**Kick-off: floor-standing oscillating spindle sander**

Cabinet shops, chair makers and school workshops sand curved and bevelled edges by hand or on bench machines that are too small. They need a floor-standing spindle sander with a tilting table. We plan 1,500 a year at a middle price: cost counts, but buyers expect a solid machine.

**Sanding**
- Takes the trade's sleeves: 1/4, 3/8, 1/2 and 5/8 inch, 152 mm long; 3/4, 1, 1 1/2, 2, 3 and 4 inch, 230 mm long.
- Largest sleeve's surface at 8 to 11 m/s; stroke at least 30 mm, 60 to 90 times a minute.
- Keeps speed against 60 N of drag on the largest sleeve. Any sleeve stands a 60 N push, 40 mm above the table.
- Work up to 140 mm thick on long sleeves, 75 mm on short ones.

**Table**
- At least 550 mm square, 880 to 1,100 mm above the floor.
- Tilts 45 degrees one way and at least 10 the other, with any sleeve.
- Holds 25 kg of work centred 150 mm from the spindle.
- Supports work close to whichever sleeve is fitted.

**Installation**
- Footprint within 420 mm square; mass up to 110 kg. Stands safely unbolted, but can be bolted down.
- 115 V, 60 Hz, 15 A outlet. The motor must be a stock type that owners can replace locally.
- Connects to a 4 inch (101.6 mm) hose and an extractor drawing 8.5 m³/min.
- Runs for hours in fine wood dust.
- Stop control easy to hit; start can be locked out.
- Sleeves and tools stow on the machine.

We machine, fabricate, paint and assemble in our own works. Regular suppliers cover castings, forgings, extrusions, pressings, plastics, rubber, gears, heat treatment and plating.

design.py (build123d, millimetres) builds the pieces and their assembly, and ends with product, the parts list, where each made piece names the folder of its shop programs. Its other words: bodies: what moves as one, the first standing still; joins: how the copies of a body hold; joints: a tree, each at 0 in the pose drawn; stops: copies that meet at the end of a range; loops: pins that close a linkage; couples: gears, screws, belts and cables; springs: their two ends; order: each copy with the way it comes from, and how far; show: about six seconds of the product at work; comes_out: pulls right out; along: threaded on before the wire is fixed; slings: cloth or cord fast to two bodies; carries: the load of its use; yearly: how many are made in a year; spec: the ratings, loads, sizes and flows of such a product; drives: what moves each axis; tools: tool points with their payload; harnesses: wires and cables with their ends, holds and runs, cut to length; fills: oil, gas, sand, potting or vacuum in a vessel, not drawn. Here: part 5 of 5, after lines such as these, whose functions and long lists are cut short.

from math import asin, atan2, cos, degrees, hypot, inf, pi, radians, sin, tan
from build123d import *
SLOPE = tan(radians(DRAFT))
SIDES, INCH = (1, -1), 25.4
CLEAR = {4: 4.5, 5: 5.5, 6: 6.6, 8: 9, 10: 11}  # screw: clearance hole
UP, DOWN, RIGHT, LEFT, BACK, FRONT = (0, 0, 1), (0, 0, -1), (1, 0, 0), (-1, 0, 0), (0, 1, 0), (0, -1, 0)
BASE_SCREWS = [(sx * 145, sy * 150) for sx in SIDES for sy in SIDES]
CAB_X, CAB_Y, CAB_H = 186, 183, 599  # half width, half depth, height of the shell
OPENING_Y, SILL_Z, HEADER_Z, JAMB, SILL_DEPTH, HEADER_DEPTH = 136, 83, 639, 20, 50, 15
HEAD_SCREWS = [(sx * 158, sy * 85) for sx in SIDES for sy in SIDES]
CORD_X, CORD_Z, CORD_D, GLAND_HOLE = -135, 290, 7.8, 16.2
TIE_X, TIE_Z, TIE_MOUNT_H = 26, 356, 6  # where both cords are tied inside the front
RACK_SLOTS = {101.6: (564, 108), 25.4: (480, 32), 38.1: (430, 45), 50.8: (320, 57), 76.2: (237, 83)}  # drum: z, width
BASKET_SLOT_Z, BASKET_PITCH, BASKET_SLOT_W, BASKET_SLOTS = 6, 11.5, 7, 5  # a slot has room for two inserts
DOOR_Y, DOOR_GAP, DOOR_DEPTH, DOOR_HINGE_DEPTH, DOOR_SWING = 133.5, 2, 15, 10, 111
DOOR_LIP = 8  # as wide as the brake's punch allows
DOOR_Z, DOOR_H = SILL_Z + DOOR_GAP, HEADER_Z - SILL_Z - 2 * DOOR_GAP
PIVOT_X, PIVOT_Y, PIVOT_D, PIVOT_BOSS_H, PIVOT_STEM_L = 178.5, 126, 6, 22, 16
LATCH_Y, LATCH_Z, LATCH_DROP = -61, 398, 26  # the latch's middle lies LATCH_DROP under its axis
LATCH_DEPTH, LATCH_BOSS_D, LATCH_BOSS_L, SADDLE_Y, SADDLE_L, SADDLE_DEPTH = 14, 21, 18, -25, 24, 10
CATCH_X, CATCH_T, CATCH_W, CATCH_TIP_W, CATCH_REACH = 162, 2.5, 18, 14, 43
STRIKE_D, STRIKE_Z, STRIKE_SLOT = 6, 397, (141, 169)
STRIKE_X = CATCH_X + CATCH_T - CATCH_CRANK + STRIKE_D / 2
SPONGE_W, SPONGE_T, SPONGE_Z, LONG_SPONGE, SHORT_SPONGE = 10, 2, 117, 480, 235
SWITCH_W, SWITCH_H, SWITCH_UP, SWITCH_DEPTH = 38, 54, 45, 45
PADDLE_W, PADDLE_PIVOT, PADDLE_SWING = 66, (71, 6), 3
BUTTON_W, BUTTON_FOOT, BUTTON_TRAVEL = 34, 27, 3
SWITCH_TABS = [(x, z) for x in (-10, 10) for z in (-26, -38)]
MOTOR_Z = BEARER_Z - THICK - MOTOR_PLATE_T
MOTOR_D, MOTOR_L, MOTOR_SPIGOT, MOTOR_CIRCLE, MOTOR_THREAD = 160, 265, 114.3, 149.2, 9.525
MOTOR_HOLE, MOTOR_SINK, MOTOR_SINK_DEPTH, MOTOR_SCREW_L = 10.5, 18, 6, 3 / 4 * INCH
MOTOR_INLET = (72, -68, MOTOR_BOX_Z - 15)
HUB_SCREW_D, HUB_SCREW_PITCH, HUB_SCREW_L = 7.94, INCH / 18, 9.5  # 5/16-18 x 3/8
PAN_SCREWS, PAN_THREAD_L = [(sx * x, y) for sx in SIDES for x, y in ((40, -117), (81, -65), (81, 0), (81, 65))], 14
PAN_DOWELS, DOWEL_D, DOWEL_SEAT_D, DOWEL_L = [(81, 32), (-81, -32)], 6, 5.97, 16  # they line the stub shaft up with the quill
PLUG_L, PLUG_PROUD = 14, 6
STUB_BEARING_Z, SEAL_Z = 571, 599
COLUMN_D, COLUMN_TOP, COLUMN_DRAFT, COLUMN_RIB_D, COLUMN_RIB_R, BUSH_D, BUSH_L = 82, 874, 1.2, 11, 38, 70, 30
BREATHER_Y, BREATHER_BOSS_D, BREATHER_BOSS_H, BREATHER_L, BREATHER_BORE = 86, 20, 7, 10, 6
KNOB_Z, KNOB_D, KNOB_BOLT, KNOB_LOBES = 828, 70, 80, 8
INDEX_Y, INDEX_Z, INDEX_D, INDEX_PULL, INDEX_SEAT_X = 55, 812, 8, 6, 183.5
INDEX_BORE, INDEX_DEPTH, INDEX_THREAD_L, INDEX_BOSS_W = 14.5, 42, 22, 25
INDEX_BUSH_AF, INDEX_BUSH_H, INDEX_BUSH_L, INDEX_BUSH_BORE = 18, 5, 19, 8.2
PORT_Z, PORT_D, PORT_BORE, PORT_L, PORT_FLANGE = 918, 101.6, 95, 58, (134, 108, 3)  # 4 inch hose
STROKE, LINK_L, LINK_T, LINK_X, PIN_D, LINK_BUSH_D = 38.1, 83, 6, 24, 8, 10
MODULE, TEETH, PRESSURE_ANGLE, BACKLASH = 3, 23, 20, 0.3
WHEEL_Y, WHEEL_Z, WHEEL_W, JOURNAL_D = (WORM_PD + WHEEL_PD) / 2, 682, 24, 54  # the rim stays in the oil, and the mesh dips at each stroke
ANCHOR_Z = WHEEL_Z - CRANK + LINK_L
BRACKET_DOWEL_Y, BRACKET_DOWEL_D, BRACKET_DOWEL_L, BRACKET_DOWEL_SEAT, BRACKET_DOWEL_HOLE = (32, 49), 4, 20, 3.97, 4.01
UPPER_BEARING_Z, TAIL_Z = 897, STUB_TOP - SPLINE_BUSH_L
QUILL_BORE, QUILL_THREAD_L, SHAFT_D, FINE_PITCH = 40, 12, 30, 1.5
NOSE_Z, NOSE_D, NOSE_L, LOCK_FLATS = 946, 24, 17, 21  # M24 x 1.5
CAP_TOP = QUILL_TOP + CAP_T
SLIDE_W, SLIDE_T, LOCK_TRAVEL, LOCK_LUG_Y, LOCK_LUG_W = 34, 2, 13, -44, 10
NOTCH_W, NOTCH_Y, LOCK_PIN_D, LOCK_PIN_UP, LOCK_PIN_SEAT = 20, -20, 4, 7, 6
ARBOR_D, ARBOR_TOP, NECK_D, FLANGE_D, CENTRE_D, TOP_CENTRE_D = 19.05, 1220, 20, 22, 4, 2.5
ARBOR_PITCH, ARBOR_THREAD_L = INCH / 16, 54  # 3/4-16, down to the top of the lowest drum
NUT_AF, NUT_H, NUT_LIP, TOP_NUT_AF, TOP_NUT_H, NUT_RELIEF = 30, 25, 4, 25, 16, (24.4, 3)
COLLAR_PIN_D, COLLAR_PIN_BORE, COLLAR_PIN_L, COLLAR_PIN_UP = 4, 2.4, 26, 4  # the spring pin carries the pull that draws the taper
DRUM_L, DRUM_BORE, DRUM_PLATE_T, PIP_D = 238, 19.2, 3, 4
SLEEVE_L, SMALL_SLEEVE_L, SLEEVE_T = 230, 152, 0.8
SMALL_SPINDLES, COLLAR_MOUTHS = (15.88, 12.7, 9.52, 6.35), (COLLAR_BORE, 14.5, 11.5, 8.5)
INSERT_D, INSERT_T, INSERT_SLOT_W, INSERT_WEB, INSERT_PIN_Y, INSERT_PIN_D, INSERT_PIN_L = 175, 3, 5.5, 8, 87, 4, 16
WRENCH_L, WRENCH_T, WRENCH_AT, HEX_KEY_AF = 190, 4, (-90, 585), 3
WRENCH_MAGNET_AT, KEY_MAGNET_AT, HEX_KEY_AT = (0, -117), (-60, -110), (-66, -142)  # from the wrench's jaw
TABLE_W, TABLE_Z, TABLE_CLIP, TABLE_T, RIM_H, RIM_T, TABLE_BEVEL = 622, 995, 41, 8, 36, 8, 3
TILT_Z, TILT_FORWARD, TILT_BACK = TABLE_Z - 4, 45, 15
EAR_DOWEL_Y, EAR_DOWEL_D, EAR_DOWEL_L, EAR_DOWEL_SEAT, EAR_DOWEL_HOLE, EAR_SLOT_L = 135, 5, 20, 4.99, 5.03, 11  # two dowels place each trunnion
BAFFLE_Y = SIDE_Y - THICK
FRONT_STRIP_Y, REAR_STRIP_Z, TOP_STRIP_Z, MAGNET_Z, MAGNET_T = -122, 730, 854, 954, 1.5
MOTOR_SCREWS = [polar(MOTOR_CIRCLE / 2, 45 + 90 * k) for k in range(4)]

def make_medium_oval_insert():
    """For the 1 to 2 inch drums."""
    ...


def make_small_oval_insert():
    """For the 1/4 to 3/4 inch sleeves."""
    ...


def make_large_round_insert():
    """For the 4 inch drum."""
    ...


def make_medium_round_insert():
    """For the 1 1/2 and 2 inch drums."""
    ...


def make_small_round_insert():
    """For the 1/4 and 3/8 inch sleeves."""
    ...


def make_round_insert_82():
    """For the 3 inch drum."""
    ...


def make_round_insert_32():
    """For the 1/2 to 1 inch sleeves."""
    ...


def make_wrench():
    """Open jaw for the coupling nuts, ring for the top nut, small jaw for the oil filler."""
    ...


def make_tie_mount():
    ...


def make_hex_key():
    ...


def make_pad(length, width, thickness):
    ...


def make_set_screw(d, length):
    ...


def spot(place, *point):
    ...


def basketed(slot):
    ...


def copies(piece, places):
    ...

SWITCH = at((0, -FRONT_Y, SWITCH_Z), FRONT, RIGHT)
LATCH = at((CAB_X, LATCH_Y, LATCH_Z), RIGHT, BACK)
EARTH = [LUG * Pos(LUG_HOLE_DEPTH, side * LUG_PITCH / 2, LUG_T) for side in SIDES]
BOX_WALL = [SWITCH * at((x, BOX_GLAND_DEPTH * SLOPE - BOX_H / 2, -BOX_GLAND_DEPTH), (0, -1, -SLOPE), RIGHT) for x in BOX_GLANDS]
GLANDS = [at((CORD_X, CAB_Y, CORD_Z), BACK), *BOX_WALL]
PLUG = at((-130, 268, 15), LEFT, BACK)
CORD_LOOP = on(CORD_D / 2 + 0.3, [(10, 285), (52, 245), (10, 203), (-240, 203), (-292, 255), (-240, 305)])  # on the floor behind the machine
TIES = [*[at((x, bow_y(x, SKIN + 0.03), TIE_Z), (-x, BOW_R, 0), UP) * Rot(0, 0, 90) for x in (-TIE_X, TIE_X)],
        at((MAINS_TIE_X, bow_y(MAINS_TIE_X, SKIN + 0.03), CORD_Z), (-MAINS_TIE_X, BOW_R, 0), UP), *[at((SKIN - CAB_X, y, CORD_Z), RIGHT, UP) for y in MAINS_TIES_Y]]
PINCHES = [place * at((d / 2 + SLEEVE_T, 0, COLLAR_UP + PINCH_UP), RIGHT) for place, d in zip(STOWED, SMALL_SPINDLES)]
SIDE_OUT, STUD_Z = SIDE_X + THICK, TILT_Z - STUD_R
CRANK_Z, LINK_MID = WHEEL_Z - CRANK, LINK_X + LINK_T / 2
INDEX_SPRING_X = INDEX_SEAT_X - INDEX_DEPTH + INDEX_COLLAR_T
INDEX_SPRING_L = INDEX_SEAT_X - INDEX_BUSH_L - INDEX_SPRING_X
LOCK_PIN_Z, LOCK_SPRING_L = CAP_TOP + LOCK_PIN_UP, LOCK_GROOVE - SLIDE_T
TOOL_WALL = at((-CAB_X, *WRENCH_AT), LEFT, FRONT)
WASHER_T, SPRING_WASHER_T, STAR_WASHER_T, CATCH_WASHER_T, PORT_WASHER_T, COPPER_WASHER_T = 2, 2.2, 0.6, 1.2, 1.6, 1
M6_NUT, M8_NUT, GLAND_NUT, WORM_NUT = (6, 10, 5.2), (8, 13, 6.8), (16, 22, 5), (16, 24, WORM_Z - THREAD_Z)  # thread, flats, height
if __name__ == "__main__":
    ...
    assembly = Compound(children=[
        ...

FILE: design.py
        *copies(make_set_screw(6, 5), [place * Pos(0, 0, 5) for place in PINCHES[:2]]),  # Short sleeve screw
        *copies(make_set_screw(6, 8), [place * Pos(0, 0, 8) for place in PINCHES[2:]]),  # Sleeve screw
        basketed(0) * make_large_round_insert(),  # Large round insert-1
        basketed(1) * make_medium_round_insert(),  # Medium round insert-1
        basketed(2) * make_small_round_insert(),  # Small round insert-1
        basketed(3) * make_medium_oval_insert(),  # Medium oval insert-1
        basketed(4) * make_small_oval_insert(),  # Small oval insert-1
        basketed(3) * Pos(0, 0, INSERT_T) * make_round_insert_82(),  # Round insert 82-1
        basketed(4) * Pos(0, 0, INSERT_T) * make_round_insert_32(),  # Round insert 32-1
        *copies(make_tie_mount(), TIES),  # Tie mount
        TOOL_WALL * Pos(*WRENCH_MAGNET_AT) * make_pad(36, 100, MAGNET_T),  # Wrench magnet-1
        TOOL_WALL * Pos(0, 0, MAGNET_T) * make_wrench(),  # Wrench-1
        TOOL_WALL * Pos(*KEY_MAGNET_AT) * make_pad(25, 60, MAGNET_T),  # Key magnet-1
        TOOL_WALL * Pos(*HEX_KEY_AT, MAGNET_T + HEX_KEY_AF / 2) * make_hex_key(),  # Hex key-1
    ])


# ---------------------------------------------------------------- the product

WHITE, BLACK, BLACKENED, BRIGHT = "#e4e2e0 paint", "#1f2023 paint", "blackened steel", "steel"
DC01, S235, C45, ALLOY, FREE_CUTTING = "steel DC01", "mild steel S235", "steel C45", "alloy steel 42CrMo4", "free-cutting steel 11SMnPb30"
MOTOR = "induction motor NEMA 56C TEFC 0.75 kW 115/230 V 60 Hz 1720 rpm with start and run capacitors and manual-reset thermal overload protector"
SWITCH_UNIT = "two-pole paddle switch 125 V 20 A with safety key"
LATCH_UNIT = "lift-and-turn cabinet latch 94 x 32"
PATCH = "with locking patch"
DRUMS = ("102", "76", "51", "38", "25")
SMALL = ("16", "13", "10", "6")
OUT_OF_DOOR = (2 * CAB_X, 0, 0)
STORED_INSERTS = ("Large round insert", "Medium round insert", "Small round insert", "Medium oval insert", "Small oval insert", "Round insert 82", "Round insert 32")


def made(material, finish, *names, **more):
    return {name: {"folder": name.lower().replace(" ", "_"), "material": material, "finish": finish, **more} for name in names}


def bought(name, what, finish=None, **more):
    return {name: {"bought": what, **({"finish": finish} if finish else {}), **more}}


def sealed_bearing(name, size, inner_grams, outer_grams):
    return {f"{name} {ring}": {"bought": f"BEARING {size} 2RS", "finish": BRIGHT, "material": "bearing steel 100Cr6", "grams": grams}
            for ring, grams in (("inner", inner_grams), ("outer", outer_grams))}


def thread(male, d, pitch, z0, z1, x=0, y=0):
    return {"male": male, "d": d, "pitch": pitch, "from": [x, y, z0], "to": [x, y, z1]}


def some(name, first, last=None):
    """Copies 1 to first, or first to last."""
    return [f"{name}-{k}" for k in (range(first, last + 1) if last else range(1, first + 1))]


def one(*names):
    return [f"{name}-1" for name in names]


def put(what, way=None, travel=None, **more):
    step = {"put": [what] if isinstance(what, str) else what, **more}
    return {**step, "from": way, "travel": travel} if way else step


def pair(name, way, travel):
    """Two copies that come from opposite sides."""
    return [put(f"{name}-{k + 1}", [side * v for v in way], travel) for k, side in enumerate(SIDES)]


def group(name, *steps):
    return {"group": name, "steps": list(steps)}


def hinge(name, fixed, moves, point, axis, **more):
    return {"name": name, "type": "hinge", "on": fixed, "moves": moves, "at": point, "axis": axis, **more}


def slide(name, fixed, moves, point, axis, **more):
    return {**hinge(name, fixed, moves, point, axis, **more), "type": "slide"}


def drum_group(size, way):
    plates = pair(f"Drum plate {size}", way, 10) if size in DRUMS[:3] else []
    if size in DRUMS[:2]:
        plates[1] = put(f"Drum cup {size}-1", [-v for v in way], 40)
    return group(f"drum {size}", put(f"Drum {size}-1"), *plates, put(f"Sleeve {size}-1", way, DRUM_L))


def tied(k):
    """A cable tie through mount k."""
    place = TIES[k - 1]
    return {"tie": f"Tie mount-{k}", "at": spot(place, 0, 0, TIE_MOUNT_H + 4), "along": tuple(Plane(place).y_dir)}


def cord(name, k, far_end, way, holds, nets, earth_length):
    """A three-core cord that is stripped inside gland k of the switch box: two spades on the switch, a ring on the earth lug."""
    tabs = [spot(SWITCH, x, SWITCH_UP - SWITCH_H / 2 - 8, z) for x, z in SWITCH_TABS[2 * k:2 * k + 2]]
    cores = list(zip((*nets, "PE"), ("line", "neutral", "earth"), ("black", "white", "green-yellow"), (11, 11, 0)))
    return {
        "name": name, "after": "@switch box",
        "ends": {"far": far_end,
                 "strip": {"by": "strip", "at": spot(BOX_WALL[k], 0, 0, -16), "along": UP},
                 "line": {"on": "Switch body-1", "by": "spade 6.3", "at": tabs[0], "out": DOWN, "row": RIGHT},
                 "neutral": {"on": "Switch body-1", "by": "spade 6.3", "at": tabs[1], "out": DOWN, "row": RIGHT},
                 "earth": {"on": f"Earth screw-{k + 1}", "by": "ring M5", "at": spot(EARTH[k], 0, 0, STAR_WASHER_T), "out": BACK, "row": RIGHT,
                           "after": f"Earth screw-{k + 1}"}},
        "holds": {**holds, "front": tied(k + 1), "box": {"by": f"Cord gland-{k + 2}", "at": spot(BOX_WALL[k], 0, 0, 8), "along": UP}},
        "runs": [[*way, "front", 111, "box", 24, "strip"], ["strip", 125, "line"], ["strip", 125, "neutral"], ["strip", earth_length, "earth"]],
        "cables": [{"kind": "3x1.5 cable", "d": CORD_D, "from": "far", "to": "strip",
                    "cores": [[net, str(pin), str(pin), colour, amps] for pin, (net, _, colour, amps) in enumerate(cores, 1)]}],
        "wires": [[net, f"strip.{pin}", f"{end}.1", f"1.5 mm2 {colour}", amps] for pin, (net, end, colour, amps) in enumerate(cores, 1)],
    }


product = {
    "name": "Oscillating spindle sander",
    "yearly": 1500,
    "pieces": {
        **made("cast iron", BLACK, "Base", "Cradle"),
        **made("cast iron", "#3b3e44 paint", "Table"),
        **made("aluminium A356", WHITE, "Head", threads=[
            {"male": False, "d": 16, "pitch": FINE_PITCH, "from": [-INDEX_SEAT_X, INDEX_Y, INDEX_Z], "to": [INDEX_THREAD_L - INDEX_SEAT_X, INDEX_Y, INDEX_Z]}]),
        **made("aluminium A356", "aluminium", "Oil pan"),
        **made(DC01, WHITE, "Cabinet floor", "Cabinet front", "Cabinet back", "Door sill", "Door header", "Top frame", "Rack wall", "Rack tab",
               "Shelf", "Basket", "Cross member", "Motor bracket", "Coupling guard", "Door"),
        **made(S235, WHITE, "Earth lug", "Door pin", "Pivot boss"),
        **made("aluminium 5052-H32", "aluminium", "Badge plate", "Pointer"),
        **made(DC01, "zinc steel", "Latch catch"),
        **made("ABS V0", "#1b1b1d plastic", "Switch plate", "Switch box"),
        **made("ABS", "#1b1b1d plastic", "Dust port"),
        **made("PA6-GF30", "#1b1b1d plastic", "Clamp knob"),
        **made(S235, BLACKENED, "Motor plate", "Lantern", "Trunnion", "Lock cover", "Drum plate 102", "Drum plate 76", "Drum plate 51",
               "Large oval insert", *STORED_INSERTS),
        **made(S235, BRIGHT, "Carrier", "Wheel bracket", "Anchor fork"),
        **made(C45, BRIGHT, "Quill", "Stub shaft", "Worm spacer", "Crank pin", "Guide pin", "Index pin", "Link", *[f"Spindle {size}" for size in SMALL[:3]]),
        **made(ALLOY, BRIGHT, "Spindle 6"),
        **made(C45, BLACKENED, "Lock slide", "Wrench"),
        **made(ALLOY, BRIGHT, "Main shaft", threads=[thread(True, NOSE_D, FINE_PITCH, NOSE_Z, NOSE_Z - NOSE_L + 3)]),
        **made(C45, BRIGHT, "Long spindle", threads=[thread(True, ARBOR_D, ARBOR_PITCH, ARBOR_TOP - NOSE_Z, ARBOR_TOP - NOSE_Z - ARBOR_THREAD_L)]),
        **made("case-hardening steel 16MnCr5", BRIGHT, "Worm"),
        **made("bronze CuSn12", "bronze", "Worm wheel", "Spline bush"),
        **made(FREE_CUTTING, BRIGHT, "Coupling hub", "Drum collar"),
        **made(FREE_CUTTING, BLACKENED, "Door pivot", "Lock pin", "Guide stud", "Drum cup 102", "Drum cup 76", *[f"Sleeve collar {size}" for size in SMALL]),
        **made(FREE_CUTTING, BLACKENED, "Index bush", threads=[thread(True, 16, FINE_PITCH, -3, -INDEX_BUSH_L)]),
        **made(FREE_CUTTING, BLACKENED, "Coupling nut", threads=[thread(False, NOSE_D, FINE_PITCH, 0, NOSE_L)]),
        **made(FREE_CUTTING, "zinc steel", "Top nut", threads=[thread(False, ARBOR_D, ARBOR_PITCH, 0, TOP_NUT_H)]),
        **made("aluminium 6061-T6", "black anodised aluminium", "Dust cap"),
        **made(DC01, BLACKENED, "Right side plate", "Left side plate"),
        **made(DC01, BLACK, "Front baffle", "Rear baffle", "Shield strip"),
        **made("rubber NBR", "black rubber", "Pan gasket", "Spider"),
        **made("rubber NR", "black rubber", "Front shield", "Rear shield", "Spindle seat", *[f"Drum {size}" for size in DRUMS]),
        **bought("Motor case", MOTOR, "black paint", material="steel", grams=12400, threads=[thread(False, MOTOR_THREAD, INCH / 16, 0, -19, *p) for p in MOTOR_SCREWS]),
        **bought("Motor shaft", MOTOR, BRIGHT, material="steel", grams=130),
        **bought("Motor screw", f"button head socket screw 3/8-16 x 3/4 {PATCH}", BLACKENED, material="steel", grams=15, threads=[thread(True, MOTOR_THREAD, INCH / 16, 0, -MOTOR_SCREW_L)]),
        **bought("Weld nut", "hexagon weld nut DIN 929 M10", WHITE, material=S235, grams=10, threads=[thread(False, 10, 1.5, 0, 8)]),
        **bought("Hub screw", f"socket set screw 5/16-18 x 3/8 {PATCH}", BLACKENED, material="steel", grams=2.4, threads=[thread(True, HUB_SCREW_D, HUB_SCREW_PITCH, 0, -HUB_SCREW_L)]),
        **bought("Switch body", SWITCH_UNIT, "black plastic", material="PA6 V0", grams=80),
        **bought("Stop paddle", SWITCH_UNIT, "#c4222b plastic", material="ABS", grams=25),
        **bought("Start button", SWITCH_UNIT, "#169447 plastic", material="ABS", grams=8),
        **bought("Latch body", LATCH_UNIT, "chrome", material="zinc", grams=80, threads=[thread(False, 4, 0.7, -SADDLE_DEPTH, 8 - SADDLE_DEPTH, 0, SADDLE_Y)]),
        **bought("Latch saddle", LATCH_UNIT, "zinc steel", material="steel", grams=12),
        **bought("Latch barrel", LATCH_UNIT, "chrome", material="zinc", grams=22, threads=[thread(False, 5, 0.8, CATCH_X - CAB_X + 0.2, CATCH_X - CAB_X + 13)]),
        **bought("Latch lever", LATCH_UNIT, "#55585c paint", material="zinc", grams=40),
        **bought("Mains plug", "moulded mains plug NEMA 5-15P 125 V 15 A", "black plastic", material="PVC", grams=35),
        **bought("Cord gland", "GLAND M16", "black plastic"),

        **bought("Gland nut", "gland lock nut M16 x 1.5", "black plastic", material="PA6", grams=1, threads=[thread(False, 16, 1.5, 0, GLAND_NUT[2])]),
        **sealed_bearing("Upper bearing", 6205, 45, 85),
        **sealed_bearing("Lower bearing", 6204, 36, 70),
        **sealed_bearing("Stub bearing", 6005, 29, 51),
        **bought("Quill bush", "wrapped bronze bush with PTFE lining 65 x 70 x 30", "bronze", material="phosphor bronze", grams=135),
        **bought("Quill wiper", "cased rod wiper 65 x 75 x 7/10 NBR", "black rubber", material="rubber NBR", grams=22),
        **bought("Link bush", "wrapped bronze bush with PTFE lining 8 x 10 x 6", "bronze", material="phosphor bronze", grams=1.4),
        **bought("Oil seal", "radial shaft seal 25 x 40 x 7 NBR", "black rubber", material="rubber NBR", grams=9),
        **bought("Slinger", "V-ring seal VA-16 NBR", "black rubber", material="rubber NBR", grams=0.8),
        **bought("Shaft ring", "circlip DIN 471 25 x 1.2", BLACKENED, material="spring steel", grams=2, flexible=True),
        **bought("Bore ring", "circlip DIN 472 47 x 1.75", BLACKENED, material="spring steel", grams=6, flexible=True),
        **bought("Drain plug", "hexagon head taper plug M10 x 1", "zinc steel", material="steel", grams=16, threads=[thread(True, 10, 1, 0, -PLUG_L)]),
        **bought("Breather", "oil filler and two-way breather M10 x 1 with splash baffle and sintered bronze filter", "brass", material="brass C360", grams=22, threads=[thread(True, 10, 1, 0, -BREATHER_L)]),
        **bought("Sight glass", "oil sight glass M16 x 1.5 with its seal", "brass", material="brass C360", grams=14, threads=[thread(True, 16, 1.5, 0, -8)]),
        **bought("Index knob", "ball knob DIN 319 20 x M6", "black plastic", material="bakelite", grams=5, threads=[thread(False, 6, 1, 0, 11)]),
        **bought("Motor key", "square key ASME B17.1 3/16 x 3/4", BRIGHT, material=C45, grams=3.4),
        **bought("Worm key", "parallel key DIN 6885 A 5 x 5 x 20", BRIGHT, material=C45, grams=3.7),
        **bought("Stub key", "square key ASME B17.1 3/16 x 5/8", BRIGHT, material=C45, grams=2.8),
        **bought("Pivot spring", "compression spring 0.6 x 5.8 x 20 free, 9 coils", BRIGHT, material="spring steel", grams=0.4),
        **bought("Lock spring", "compression spring 0.5 x 5.6 x 27 free, 11 coils", BLACKENED, material="spring steel", grams=0.3),
        **bought("Index spring", "compression spring 1 x 13 x 32 free, 7 coils", BRIGHT, material="spring steel", grams=2),
        **bought("Long sponge", f"self-adhesive sponge strip 10 x 2 x {LONG_SPONGE}", "black foam", material="foam", grams=2),
        **bought("Short sponge", f"self-adhesive sponge strip 10 x 2 x {SHORT_SPONGE}", "black foam", material="foam", grams=1),
        **bought("Shield magnet", "self-adhesive flexible neodymium magnet 204 x 14 x 1.5", "black rubber", material="rubber", grams=22),
        **bought("Wrench magnet", "self-adhesive flexible neodymium magnet 100 x 36 x 1.5", "black rubber", material="rubber", grams=27),
        **bought("Key magnet", "self-adhesive flexible ferrite magnet 60 x 25 x 1.5", "black rubber", material="rubber", grams=8),
        **bought("Tie mount", "self-adhesive cable tie mount 20 x 20", "white plastic", material="PA6", grams=1),
        **bought("Hex key", "hex key ISO 2936 3 mm", BLACKENED, material="steel", grams=5),
        **{f"Sleeve {size}": {"bought": f"abrasive sleeve {d} x {length}, 100 grit", "finish": "matt #7a3a2e paint", "material": "card", "grams": round(d * length / 270)}
           for size, d, length in [*zip(DRUMS + ("19",), (*sorted(RACK_SLOTS, reverse=True), ARBOR_D), [SLEEVE_L] * 6), *zip(SMALL, SMALL_SPINDLES, [SMALL_SLEEVE_L] * 4)]},
        **{f"Edging {size}": {"bought": f"rubber edge trim for 2 mm sheet, cut for the {size} mm slot", "finish": "black rubber", "material": "rubber EPDM", "grams": int(size) // 14}
           for size in DRUMS},
        **bought("Lock washer", "split lock washer DIN 127 M10", BLACKENED, material="spring steel", grams=3),
        **bought("Star washer", "star washer DIN 6798 M5", "zinc steel", material="spring steel", grams=0.3),
        **bought("Sealing washer", "copper sealing washer DIN 7603 A 6 x 10", "copper", material="copper", grams=0.4),
        **bought("Guide washer", "copper sealing washer DIN 7603 A 8 x 14", "copper", material="copper", grams=1.4),
        **bought("Collar pin", f"spring pin ISO 8752 {COLLAR_PIN_D} x {COLLAR_PIN_L}", BLACKENED, material="spring steel", grams=1.6),
        **bought("Catch washer", "large washer ISO 7093 M5", "zinc steel", material="steel", grams=1.5),
        **bought("Port washer", "large washer ISO 7093 M6", BLACKENED, material="steel", grams=2.8),
        **bought("Cover screw", f"cross-recess countersunk screw ISO 7046 M4 x 25 {PATCH}", BLACKENED, material="steel", grams=2.3, threads=[thread(True, 4, 0.7, -2.2, -25)]),
        **bought("Levelling screw", f"cross-recess countersunk screw ISO 7046 M5 x 16 {PATCH}", BLACKENED, material="steel", grams=2.4, threads=[thread(True, 5, 0.8, -2.2, -16)]),
        **bought("Insert pin", "spring pin ISO 8752 4 x 16", BLACKENED, material="spring steel", grams=1),
        **bought("Flat washer", "flat washer 3/8 USS, 11.1 x 25.4 x 2", BLACKENED, material="steel", grams=6.4),
        # the ends of the base and head screws stand free in the hollow castings
        **bought("Base screw", "ISO4017 M10x45", BLACKENED),
        **bought("Head screw", "ISO4017 M10x45", BLACKENED),
        **bought("Plate bolt", "ISO4017 M10x20", BLACKENED),
        **bought("Far plate bolt", "ISO4017 M10x30", BLACKENED),
        **bought("Clamp bolt", f"ISO4017 M10x{KNOB_BOLT}", BLACKENED),
        **bought("Catch screw", f"cross-recess hexagon head screw M5 x 12 {PATCH}", "zinc steel", material="steel", grams=3, threads=[thread(True, 5, 0.8, 0, -12)]),
        **bought("Strike bolt", "ISO4017 M6x20"),
        **bought("Saddle screw", "ISO7045 M4x8"),
        **bought("Guard screw", "TAPPING 4.2x9.5", BLACKENED),
        **bought("Box screw", "TAPPING 4.2x13"),
        **bought("Earth screw", "ISO4017 M5x8"),
        **bought("Port screw", "ISO7045 M6x16", BLACKENED),
        **bought("Pointer screw", "ISO7045 M4x8"),
        **bought("Baffle screw", "ISO7045 M4x8", BLACKENED),
        **bought("Strip screw", "ISO7045 M4x10", BLACKENED),
        **bought("Shelf screw", "ISO4762 M4x6"),
        **bought("Pan screw", f"ISO4762 M6x20 {PATCH}"),
        **bought("Pan bolt", f"ISO4762 M6x100 {PATCH}", BLACKENED),
        **bought("Guide screw", f"ISO10642 M8x20 {PATCH}", BLACKENED),
        **bought("Fork screw", f"ISO4762 M6x16 {PATCH}", BLACKENED),
        **bought("Carrier screw", f"ISO4762 M5x20 {PATCH}"),
        **bought("Trunnion screw", f"ISO4762 M6x20 {PATCH}", BLACKENED),
        **bought("Cradle screw", f"ISO4762 M8x25 {PATCH}", BLACKENED),
        **bought("Bracket screw", f"ISO7380 M5x20 {PATCH}"),
        **bought("Side screw", f"ISO7380 M6x12 {PATCH}", BLACKENED),
        **bought("Sleeve screw", "ISO4026 M6x8", BLACKENED),
        **bought("Short sleeve screw", "ISO4026 M6x5", BLACKENED),
        **bought("Strike nut", "ISO4032 M6"),
        **bought("Port nut", "ISO7040 M6", BLACKENED),
        **bought("Pan nut", "ISO4032 M6", BLACKENED),
        **bought("Stud nut", "ISO7040 M8", BLACKENED),
        **bought("Clinch nut", "CLINCH M4"),
        **bought("Worm nut", f"ISO4035 M16x1.5 {PATCH}"),
        **bought("Pan dowel", f"ISO2338 {DOWEL_D}x{DOWEL_L}"),
        **bought("Bracket dowel", f"ISO2338 {BRACKET_DOWEL_D}x{BRACKET_DOWEL_L}"),
        **bought("Trunnion dowel", f"ISO2338 {EAR_DOWEL_D}x{EAR_DOWEL_L}"),
        **bought("Anchor pin", "ISO2338 8x16"),
        **bought("Crank clip", "DIN6799 6"),
        **bought("Pivot clip", "DIN6799 3.2"),
        **bought("Lock clip", "DIN6799 3.2", BLACKENED),
    },
    "bodies": {
        "frame": one("Base"),
        "rotor": [*one("Motor shaft", "Slinger", "Motor key", "Spider", "Stub key", "Stub shaft", "Shaft ring", "Spline bush"),
                  *some("Stub bearing inner", 2), *some("Coupling hub", 2), *some("Hub screw", 4)],
        "quill": [*one("Quill", "Upper bearing outer", "Lower bearing outer", "Carrier", "Dust cap", "Lock cover", "Lock pin", "Lock spring", "Lock clip"), "Oil seal-2",
                  *some("Carrier screw", 4), *some("Wheel bracket", 2), *some("Bracket screw", 4), *some("Bracket dowel", 4), *some("Cover screw", 3)],
        "spindle": [*one("Main shaft", "Upper bearing inner", "Lower bearing inner", "Worm spacer", "Worm key", "Worm", "Worm nut", "Long spindle",
                         "Coupling nut", "Drum collar", "Collar pin", "Drum 102", "Sleeve 102", "Top nut"), "Shaft ring-2", *one("Drum plate 102", "Drum cup 102")],
        "wheel": [*one("Worm wheel", "Crank pin"), *some("Crank clip", 2)],
        "right link": ["Link-1", *some("Link bush", 2)],
        "left link": ["Link-2", *some("Link bush", 3, 4)],
        "lock": one("Lock slide"),
        "table": [*one("Table", "Insert pin", "Large oval insert", "Right side plate", "Left side plate", "Front baffle", "Rear baffle", "Shield magnet"),
                  *some("Levelling screw", 4), *some("Trunnion", 2), *some("Trunnion screw", 4), *some("Trunnion dowel", 4), *some("Side screw", 6), *some("Baffle screw", 8),
                  "Shield strip-3", *some("Strip screw", 7, 9), "Dust port-1", *some("Port washer", 4), *some("Port screw", 4), *some("Port nut", 4),
                  *some("Clinch nut", 3, 13)],
        "right knob": one("Clamp knob", "Clamp bolt"),
        "left knob": ["Clamp knob-2", "Clamp bolt-2"],
        "index": one("Index pin", "Index knob"),
        "door": one("Door", "Door pin", "Pivot boss", "Door pivot", "Pivot spring", "Pivot clip", "Long sponge", "Short sponge", "Latch body", "Latch saddle", "Saddle screw"),
        "latch": one("Latch barrel", "Latch catch", "Catch washer", "Catch screw"),
        "latch lever": one("Latch lever"),
        "paddle": one("Stop paddle"),
        "button": one("Start button"),
    },
    "joins": [
        # MIG stitch welds
        *[[*one(a, b), "weld"] for a, b in (("Cabinet front", "Cabinet back"), ("Earth lug", "Cabinet front"), ("Door pin", "Door"), ("Pivot boss", "Door"))],
        *[[*one(a, b), "weld"] for a in ("Cabinet floor", "Top frame", "Door sill", "Door header", "Motor bracket") for b in ("Cabinet front", "Cabinet back")],
        *[[wall, other, "weld"] for wall in some("Rack wall", 2) for other in one("Door sill", "Top frame", "Cross member")],
        *[[tab, other, "weld"] for k, shell in enumerate(one("Cabinet back", "Cabinet front"), 1)
          for tab in some("Rack tab", 2 * k - 1, 2 * k) for other in (shell, f"Rack wall-{k}")],
        *[[nut, "Motor bracket-1", "weld"] for nut in some("Weld nut", 2)],
        *[[basket, "Shelf-1", "weld"] for basket in some("Basket", 2)],
        *[[mount, "Cabinet front-1", "glue"] for mount in some("Tie mount", 4)],
        ["Tie mount-5", "Cabinet back-1", "glue"],
        *[[*one(a, b), "glue"] for a, b in (("Badge plate", "Cabinet front"), ("Long sponge", "Door"), ("Short sponge", "Door"), ("Spindle seat", "Door sill"),
                                           ("Wrench magnet", "Wrench"), ("Key magnet", "Cabinet front"), ("Shield magnet", "Front shield"))],
        *[[*one(a, b), "magnet"] for a, b in (("Wrench magnet", "Cabinet front"), ("Hex key", "Key magnet"), ("Shield magnet", "Front baffle"))],
        *[[*one(a, b), "press"] for a, b in (("Upper bearing inner", "Main shaft"), ("Lower bearing inner", "Main shaft"), ("Lantern", "Oil pan"),
                                            ("Oil seal", "Oil pan"), ("Spline bush", "Stub shaft"), ("Crank pin", "Worm wheel"), ("Insert pin", "Table"),
                                            ("Lock pin", "Lock cover"), ("Slinger", "Motor shaft"))],
        ["Oil seal-2", "Carrier-1", "press"],
        *[[ring, "Stub shaft-1", "press"] for ring in some("Stub bearing inner", 2)],
        *[[dowel, "Carrier-1", "press"] for dowel in some("Bracket dowel", 4)],
        *[[dowel, "Table-1", "press"] for dowel in some("Trunnion dowel", 4)],
        # bushes, wiper, seals and spring pins are tight as sold, and drawn at the size of their seats
        *[[bush, "Head-1", "press"] for bush in [*some("Quill bush", 2), *some("Pan dowel", 2), "Quill wiper-1"]],
        *[[bush, f"Link-{k // 2 + 1}", "press"] for k, bush in enumerate(some("Link bush", 4))],
        *[[pin, "Anchor fork-1", "press"] for pin in some("Anchor pin", 2)],
        *[[nut, sheet, "press"] for nut, sheet in zip(some("Clinch nut", 13), some("Rack wall", 2) + 7 * one("Rear baffle") + 4 * one("Front baffle"))],
        *[[f"Clamp knob-{k}", f"Clamp bolt-{k}", "overmould"] for k in (1, 2)],
        ["Switch body-1", "Switch plate-1", "snap"],
        # a sleeve is pushed on by hand, and gripped fast only when the top nut swells the rubber
        *[[f"Sleeve {size}-1", f"Drum {size}-1", "press"] for size in DRUMS],
        *[[plate, f"Drum {size}-1", "snap"] for size in DRUMS[:3]
          for plate in (f"Drum plate {size}-1", f"Drum cup {size}-1" if size in DRUMS[:2] else f"Drum plate {size}-2")],
        *[[f"Edging {size}-{k}", f"Rack wall-{k}", "glue"] for size in DRUMS for k in (1, 2)],
        *[[f"Sleeve {size}-1", f"Edging {size}-{k}", "rests"] for size in DRUMS[1:] for k in (1, 2)],
        *[[pin, collar, "press"] for pin, collar in zip(some("Collar pin", 5), one("Drum collar", *[f"Sleeve collar {size}" for size in SMALL]))],
        *[[pin, spindle, "press"] for pin, spindle in zip(some("Collar pin", 5), one("Long spindle", *[f"Spindle {size}" for size in SMALL]))],
        # what is stored in the rubber seat is pushed in and pulled out by hand
        *[[stored, "Spindle seat-1", "press"] for stored in [*some("Coupling nut", 2, 5), "Sleeve 19-1"]],
        *[["Large oval insert-1", screw, "rests"] for screw in some("Levelling screw", 4)],
        *[[insert, basket, "rests"] for insert in one(*STORED_INSERTS[:BASKET_SLOTS]) for basket in some("Basket", 2)],
        *[[*one(a, b), "rests"] for a, b in (("Round insert 82", "Medium oval insert"), ("Round insert 32", "Small oval insert"))],
    ],
    "joints": [
        hinge("motor", "frame", "rotor", (0, 0, STUB_BEARING_Z), UP),
        slide("stroke", "frame", "quill", (0, 0, COLUMN_TOP), UP, range=[-STROKE, 0]),
        hinge("spindle", "quill", "spindle", (0, 0, UPPER_BEARING_Z), UP),
        hinge("crank", "quill", "wheel", (0, WHEEL_Y, WHEEL_Z), RIGHT),
        hinge("right link", "frame", "right link", (LINK_MID, WHEEL_Y, ANCHOR_Z), RIGHT),
        hinge("left link", "frame", "left link", (-LINK_MID, WHEEL_Y, ANCHOR_Z), RIGHT),
        slide("spindle lock", "quill", "lock", (0, 0, CAP_TOP), BACK, range=[0, LOCK_TRAVEL]),
        *[{**hinge(f"{name} clamp", "frame", f"{name} knob", (side * SIDE_OUT, 0, KNOB_Z), (side, 0, 0)), "type": "screw", "pitch": 1.5, "range": [0, 22 * 360], "comes_out": True}
          for name, side in zip(("right", "left"), SIDES)],
        slide("index", "frame", "index", (-INDEX_SEAT_X, INDEX_Y, INDEX_Z), LEFT, range=[0, INDEX_PULL]),
        hinge("tilt", "frame", "table", (0, 0, TILT_Z), RIGHT, range=[-TILT_BACK, TILT_FORWARD],
              after={"right clamp": 360, "left clamp": 360, "index": INDEX_PULL}, holds_by=one("Clamp bolt", "Right side plate")),
        hinge("door", "frame", "door", (PIVOT_X, PIVOT_Y, DOOR_Z), UP, range=[0, DOOR_SWING], after={"latch lift": 30, "latch turn": 90}),
        hinge("latch turn", "door", "latch", (CAB_X, LATCH_Y, LATCH_Z), RIGHT, range=[0, 90], after={"latch lift": 30}, holds_by=one("Latch body", "Latch barrel")),
        hinge("latch lift", "latch", "latch lever", spot(LATCH, 0, 4, 6), FRONT, range=[0, 30], holds_by=one("Latch barrel", "Latch lever")),
        hinge("stop", "frame", "paddle", spot(SWITCH, 0, *PADDLE_PIVOT), RIGHT, range=[0, PADDLE_SWING], holds_by=one("Switch body", "Stop paddle")),
        slide("start", "frame", "button", spot(SWITCH, 0, SWITCH_UP, 0), BACK, range=[0, BUTTON_TRAVEL]),
    ],
    "stops": [
        {"joint": "tilt", "at": TILT_FORWARD, "between": one("Trunnion", "Guide stud")},
        {"joint": "tilt", "at": -TILT_BACK, "between": one("Trunnion", "Guide stud")},
        {"joint": "spindle lock", "at": 0, "between": one("Lock slide", "Lock clip")},
        {"joint": "spindle lock", "at": LOCK_TRAVEL, "between": one("Lock slide", "Dust cap")},
        {"joint": "index", "at": 0, "between": one("Index pin", "Head")},
        {"joint": "index", "at": INDEX_PULL, "between": one("Index pin", "Index bush")},
        {"joint": "door", "at": 0, "between": ["Door-1", "Rack tab-4"]},
        {"joint": "door", "at": DOOR_SWING, "between": one("Door", "Cabinet back")},
    ],
    "loops": [{"between": [f"{name} link", "wheel"], "at": (side * LINK_MID, WHEEL_Y, CRANK_Z), "axis": RIGHT} for name, side in zip(("right", "left"), SIDES)],
    "couples": [
        {"follows": "spindle", "drive": "motor", "ratio": 1, "between": one("Main shaft", "Spline bush")},
        {"follows": "crank", "drive": "spindle", "ratio": 1 / TEETH, "between": one("Worm wheel", "Worm")},
    ],
    "springs": [
        {"copy": "Lock spring-1", "from": ["quill", (0, NOTCH_Y, LOCK_PIN_Z)], "to": ["lock", (0, NOTCH_Y - LOCK_SPRING_L, LOCK_PIN_Z)]},
        {"copy": "Index spring-1", "from": ["index", (-INDEX_SPRING_X, INDEX_Y, INDEX_Z)], "to": ["frame", (-INDEX_SPRING_X - INDEX_SPRING_L, INDEX_Y, INDEX_Z)]},
    ],
    "slings": [["Front shield-1", "frame", "table"], ["Rear shield-1", "frame", "table"]],
    # 750 W at 1720 rpm is 4.2 N m; a capacitor-start motor gives about 2.4 times that.
    # It turns anticlockwise seen from above, so that the work tightens the right-hand coupling nut and top nut.
    "drives": [{"joint": "motor", "by": one("Motor case", "Motor shaft"), "rated": 4.16, "peak": 10, "speed": 1720 * 6, "brake": False}],
    "tools": [{"on": "Main shaft-1", "at": (0, 0, NOSE_Z), "payload_kg": 3}, {"on": "Table-1", "at": (0, -150, TABLE_Z), "payload_kg": 30}],
    "carries": [{"on": ["Table-1"], "newtons": 300}],
    "fills": [{"in": "Oil pan-1", "of": "mineral oil", "litres": 1.6}],
    # Supply: 115 V, 60 Hz, 11 A from the plug, through the mains cord to both poles of the switch, and through the motor cord to the
    # motor's box. The motor's own protector trips on overload, the socket's 15 A breaker on a short circuit. The earth cores of both cords
    # end on the cabinet's lug. The mains cord is 1.8 m long. Both cords are 3 x AWG 16, named here by the next metric size
    "harnesses": [
        cord("Mains cord", 0, {"on": "Mains plug-1", "by": "mould", "at": spot(PLUG, 0, 0, 0), "out": RIGHT},
             ["far", 1125, *CORD_LOOP, (-165, 305, 30), (CORD_X, 290, 150), "wall", 125, "left rear", 146, "left front", 145, "corner", 125],
             {"wall": {"by": "Cord gland-1", "at": spot(GLANDS[0], 0, 0, 8), "along": FRONT}, "left rear": tied(5), "left front": tied(4), "corner": tied(3)},
             ("L", "N"), 135),
        cord("Motor cord", 1, {"on": "Motor case-1", "by": "lead", "at": spot(Pos(0, 0, MOTOR_Z), *MOTOR_INLET), "out": FRONT},
             ["far", 150, (55, -110, 320), (35, -160, 320)], {}, ("U1", "U2"), 100),
    ],
    "order": [
        put("Base-1"),
        group("motor bracket", put("Motor bracket-1"), put(some("Weld nut", 2), UP, 10)),
        group("cabinet",
              put("Cabinet floor-1"), put("Cabinet back-1", BACK, 200), put("Cabinet front-1", FRONT, 200), put("@motor bracket", UP, 200),
              *[step for k, side in zip((1, 2), SIDES) for step in (
                  group(f"rack wall {k}", put(f"Rack wall-{k}"), put(f"Clinch nut-{k}", (0, side, 0), 5)), put(f"@rack wall {k}", RIGHT, 130))],
              put(some("Rack tab", 4), RIGHT, 30), put("Cross member-1", UP, 200),
              put(one("Door sill", "Door header"), RIGHT, 60), put("Earth lug-1", UP, 140), put("Top frame-1", UP, 20)),
        put("@cabinet", UP, 20),
        *[put(f"{name}-{k + 1}", path=[(0, 0, 130), (-x, 0, 0), (0, -y, 0), OUT_OF_DOOR])
          for name in ("Flat washer", "Lock washer", "Base screw") for k, (x, y) in enumerate(BASE_SCREWS)],
        put("Badge plate-1", FRONT, 10), put(some("Tie mount", 3), path=[(0, CAB_Y, 0), OUT_OF_DOOR]), put(some("Tie mount", 4, 5), RIGHT, 2 * CAB_X),
        *[put(items, path=[(10, 0, 0), (0, 100, 0), OUT_OF_DOOR]) for items in (some("Star washer", 2), some("Star washer", 3, 4), some("Earth screw", 2))],
        put("Cord gland-1", BACK, 15), put("Gland nut-1", path=[(0, -CAB_Y, 0), OUT_OF_DOOR]),
        group("switch box", put("Switch box-1"), put(some("Cord gland", 2, 3), (0, SLOPE, -1), 15), put(some("Gland nut", 2, 3), path=[(0, -10 * SLOPE, 10), (0, -60, 0)])),
        put("@switch box", path=[(0, 17, 0), (0, 0, -220), (0, 140, 0), OUT_OF_DOOR]),
        put("Switch plate-1", FRONT, 40), put(some("Box screw", 2), path=[(0, 100, 0), OUT_OF_DOOR]),
        put(one("Switch body", "Stop paddle", "Start button"), FRONT, 60),
        put("Coupling guard-1", UP, 200), *[put(f"Guard screw-{k + 1}", path=[(0, -side * 20, 0), OUT_OF_DOOR]) for k, side in enumerate(SIDES)],
        group("main shaft", put("Main shaft-1"), put(one("Upper bearing inner", "Upper bearing outer"), UP, 60), put("Shaft ring-2", UP, 40)),
        group("wheel", put("Worm wheel-1"), put("Crank pin-1", RIGHT, 60), *pair("Wheel bracket", RIGHT, 25)),
        *[group(f"link {k}", put(f"Link-{k}"), put(some("Link bush", 2 * k - 1, 2 * k), RIGHT, 10)) for k in (1, 2)],
        group("carrier", put("Carrier-1"), put("Oil seal-2", UP, 15)),
        group("quill",
              put("Quill-1"), put("@main shaft", UP, 330), put(one("Lower bearing inner", "Lower bearing outer"), DOWN, 185),
              put("Worm spacer-1", DOWN, 170), put("@carrier", DOWN, 170), put(some("Carrier screw", 4), DOWN, 25), put("Worm key-1", RIGHT, 10),
              put("Worm-1", DOWN, 110), put("Worm nut-1", DOWN, 75), put("@wheel", BACK, 60), put(some("Bracket dowel", 4), UP, 25), put(some("Bracket screw", 4), UP, 25),
              put("@link 1", RIGHT, 15), put("@link 2", LEFT, 15), put(some("Crank clip", 2), DOWN, 15),
              put("Anchor fork-1", BACK, 40), *pair("Anchor pin", RIGHT, 20)),
        group("stub shaft",
              put("Stub shaft-1"), put("Spline bush-1", UP, 25), *[put([f"Stub bearing inner-{k}", f"Stub bearing outer-{k}"], UP, 60) for k in (1, 2)], put("Shaft ring-1", UP, 30)),
        group("oil pan",
              put("Oil pan-1"), put("@stub shaft", DOWN, 70), put("Bore ring-1", DOWN, 45), put("Oil seal-1", UP, 45),
              put("Stub key-1", RIGHT, 10), put("Coupling hub-2", DOWN, 30), put("Hub screw-3", RIGHT, 15), put("Hub screw-4", FRONT, 15),
              put("Lantern-1", DOWN, 55), put("Drain plug-1", DOWN, 12), put("Sight glass-1", RIGHT, 15)),
        group("head",
              put("Head-1"), put("Quill bush-1", DOWN, 140), put("Quill bush-2", UP, 40), put("Quill wiper-1", UP, 15),
              put("Guide washer-1", DOWN, 110), put("Guide pin-1", DOWN, 110), put("Guide screw-1", UP, 25), put("@quill", DOWN, 360),
              put(some("Sealing washer", 2), UP, 10), put(some("Fork screw", 2), UP, 20),
              put(some("Pan dowel", 2), DOWN, 12), put("Pan gasket-1", DOWN, 75), put("@oil pan", DOWN, 75),
              put(some("Pan screw", len(PAN_SCREWS)), DOWN, 25), put(some("Pan bolt", 2), DOWN, 105), put(some("Pan nut", 2), UP, 25), put("Breather-1", UP, 12)),
        put("@head", UP, 190),
        # the far head screws go straight up beside the motor bracket, while the cabinet is empty
        *[put(item, path=[(0, 0, -65 if x > 0 else -300), OUT_OF_DOOR]) for k, (x, _) in enumerate(HEAD_SCREWS) for item in (f"Lock washer-{k + 9}", f"Head screw-{k + 1}")],
        # the motor is lifted onto the lantern; it comes out the same way, with its hub and the spider, while guard and head stay on.
        # With motor and guard out, the oil pan drops 25, moves 48 to the left, comes down behind the cross member and leaves by the door, end first
        group("motor",
              put(one("Motor case", "Motor shaft")), put("Slinger-1", UP, 55), put("Motor plate-1", UP, 60), put(some("Motor screw", 4), UP, 30),
              put("Motor key-1", RIGHT, 10), put("Coupling hub-1", UP, 35), put("Hub screw-1", RIGHT, 15), put("Hub screw-2", BACK, 15), put("Spider-1", UP, 20)),
        put("@motor", path=[(0, 0, -68), OUT_OF_DOOR]),
        *[put(items, path=[(0, 0, 35), OUT_OF_DOOR]) for items in (some("Flat washer", 5, 6), some("Lock washer", 5, 6), some("Plate bolt", 2))],
        *[put(items, path=[(0, 0, -310), OUT_OF_DOOR]) for items in (some("Flat washer", 7, 8), some("Lock washer", 7, 8), some("Far plate bolt", 2))],
        group("lock", put("Lock cover-1"), put("Lock pin-1", FRONT, 15), put("Lock spring-1", FRONT, 30), put("Lock slide-1", FRONT, 70), put("Lock clip-1", UP, 10)),
        put("Dust cap-1", UP, 85), put("@lock", UP, 55), put(some("Cover screw", 3), UP, 30),
        # the cradles' screws are run down here, and tightened from the front once the trunnions have lined the two seats up
        put(some("Cradle", 2), UP, 40), put(some("Cradle screw", 4), UP, 30),
        group("rear baffle",
              put("Rear baffle-1"), put(some("Clinch nut", 3, 9), FRONT, 5), put("Dust port-1", BACK, 20), put(some("Port washer", 4), BACK, 10), put(some("Port screw", 4), BACK, 20),
              put(some("Port nut", 4), FRONT, 12)),
        group("front baffle", put("Front baffle-1"), put(some("Clinch nut", 10, 13), BACK, 5)),
        group("table",
              put("Table-1"), put("Insert pin-1", UP, 20), put(some("Levelling screw", 4), UP, 20),
              put(some("Trunnion dowel", 4), DOWN, 15), put(some("Trunnion", 2), DOWN, 20), put(some("Trunnion screw", 4), DOWN, 25),
              put(one("Right side plate", "Left side plate"), DOWN, 120), put(some("Side screw", 3), RIGHT, 15), put(some("Side screw", 4, 6), LEFT, 15),
              put("@front baffle", DOWN, 80), put("@rear baffle", DOWN, 180), put(some("Baffle screw", 4), BACK, 10), put(some("Baffle screw", 5, 8), FRONT, 10)),
        put("@table", UP, 160), *pair("Guide stud", RIGHT, 45), *pair("Stud nut", LEFT, 15), put("Pointer-1", RIGHT, 10), put("Pointer screw-1", RIGHT, 12),
        *[step for k, side in zip((1, 2), SIDES) for step in (
            group(f"knob {k}", put(f"Clamp bolt-{k}"), put(f"Clamp knob-{k}", (side, 0, 0), 30)), put(f"@knob {k}", (side, 0, 0), 65))],
        put("Index pin-1", LEFT, 65), put("Index spring-1", LEFT, 50), put("Index bush-1", LEFT, 30), put("Index knob-1", LEFT, 15),
        put("Rear shield-1", BACK, 40), put(some("Shield strip", 2, 3), BACK, 30), put(some("Strip screw", 4, 9), BACK, 15),
        group("front shield", put("Front shield-1"), put("Shield magnet-1", BACK, 20)),
        put("@front shield", FRONT, 60), put("Shield strip-1", UP, 10), put(some("Strip screw", 3), UP, 15),
        group("long spindle", put("Long spindle-1"), put("Coupling nut-1", UP, 300), put("Drum collar-1", UP, 270), put("Collar pin-1", FRONT, 30)),
        put("@long spindle", UP, 90), put("Large oval insert-1", UP, 240),
        drum_group("102", UP), put("@drum 102", UP, 290), put("Top nut-1", UP, 50),
        put("Spindle seat-1", RIGHT, 60),
        group("shelf", put("Shelf-1"), put(some("Basket", 2), UP, 20)), put("@shelf", path=[(0, 0, 25), OUT_OF_DOOR]),
        *[put(f"Shelf screw-{k + 1}", path=[(0, -side * 15, 0), (-30, 0, 0), (0, 0, 85), OUT_OF_DOOR]) for k, side in enumerate(SIDES)],
        put("Strike bolt-1", path=[(STRIKE_SLOT[1] - CLEAR[STRIKE_D] / 2 - STRIKE_X, 0, 0), (0, 0, 30), OUT_OF_DOOR]), put("Strike nut-1", path=[(0, 30, 0), OUT_OF_DOOR]),
        put([edging for size in DRUMS for edging in some(f"Edging {size}", 2)], RIGHT, 110),
        *[step for k, (size, screw) in enumerate(zip(SMALL, some("Short sleeve screw", 2) + some("Sleeve screw", 2))) for step in (
            group(f"spindle {size}", put(f"Spindle {size}-1"), put(f"Coupling nut-{k + 2}", LEFT, 200), put(f"Sleeve collar {size}-1", LEFT, 170),
                  put(f"Collar pin-{k + 2}", FRONT, 30), put(f"Sleeve {size}-1", LEFT, 160), put(screw, UP, 12)),
            put(f"@spindle {size}", RIGHT, 220))],
        put("Sleeve 19-1", RIGHT, 240), put(one(*STORED_INSERTS[:BASKET_SLOTS]), RIGHT, 190), put(one(*STORED_INSERTS[BASKET_SLOTS:]), RIGHT, 190),
        *[step for size in DRUMS[1:] for step in (drum_group(size, BACK), put(f"@drum {size}", RIGHT, 90))],
        group("door",
              put("Door-1"), put("Door pin-1", DOWN, 10), put("Pivot boss-1", path=[(0, 0, -DOOR_LIP), (-20, 0, 0)]), put("Pivot spring-1", UP, 25), put("Door pivot-1", UP, 35),
              put("Pivot clip-1", LEFT, 10), put("Long sponge-1", LEFT, 20), put("Short sponge-1", LEFT, 20),
              put(one("Latch body", "Latch barrel", "Latch lever"), RIGHT, 25), put("Latch saddle-1", LEFT, 20), put("Saddle screw-1", LEFT, 15),
              put("Latch catch-1", LEFT, 10), put("Catch washer-1", LEFT, 10), put("Catch screw-1", LEFT, 15)),
        put("@door", path=[(0, 0, 4.5), OUT_OF_DOOR], turn={"at": (PIVOT_X, PIVOT_Y, SILL_Z), "axis": BACK, "angle": 3}, aside={name: (0, 0, -6) for name in one("Door pivot", "Pivot clip")}),
        put("Key magnet-1", LEFT, 10), put("Hex key-1", LEFT, 10), put("Wrench magnet-1", LEFT, 10), put("Wrench-1", LEFT, 10),
        put("Mains plug-1", UP, 30),
    ],
    "show": [
        {"move": {"start": BUTTON_TRAVEL}, "seconds": 0.3},
        {"move": {"motor": 2 * TEETH * 360, "start": 0}, "seconds": 3.2, "steady": True},
        {"move": {"stop": PADDLE_SWING, "right clamp": 360, "left clamp": 360, "index": INDEX_PULL, "latch lift": 30}, "seconds": 0.5},
        {"move": {"stop": 0, "spindle lock": LOCK_TRAVEL, "tilt": TILT_FORWARD, "latch turn": 90}, "seconds": 1.2},
        # the sleeve's foot stays under the table at every tilt
        {"move": {"spindle lock": 0, "tilt": 20, "door": 100}, "seconds": 1},
        {"move": {"right clamp": 0, "left clamp": 0, "start": BUTTON_TRAVEL}, "seconds": 0.4},
        {"move": {"motor": 3 * TEETH * 360, "start": 0}, "seconds": 1.6, "steady": True},
    ],
    "spec": {
        "size": [TABLE_W, TABLE_W, ARBOR_TOP], "grams": 99000, "volts": 115, "watts": 750,
        # through the worm, at half efficiency, the motor gives the crank 48 N m; the quill asks 330 N for weight, speeding up and friction
        "work": [{"drive": "crank", "by": "motor", "out": "stroke", "travel": STROKE, "newtons": 330, "rated": 48000}],
        "loads": [{"on": "Sleeve 102-1", "newtons": 80, "way": BACK, "at": (0, -51, TABLE_Z + 40)}],
        "flows": [{"of": "air", "bar": 0.02, "in": (0, 66, TABLE_Z - 2), "out": (0, BAFFLE_Y + PORT_L - 3, PORT_Z)}],
        "mates": [["Main shaft-1", "B18 chuck"], ["Long spindle-1", "B18 arbor"], ["Motor plate-1", "NEMA 56C input", (0, 0, MOTOR_Z), DOWN],
                  ["Main shaft-1", "shaft seat 6205"], ["Quill-1", "housing seat 6205"], ["Main shaft-1", "shaft seat 6204"], ["Quill-1", "housing seat 6204"],
                  ["Stub shaft-1", "shaft seat 6005"], ["Oil pan-1", "housing seat 6005"]],
    },
}
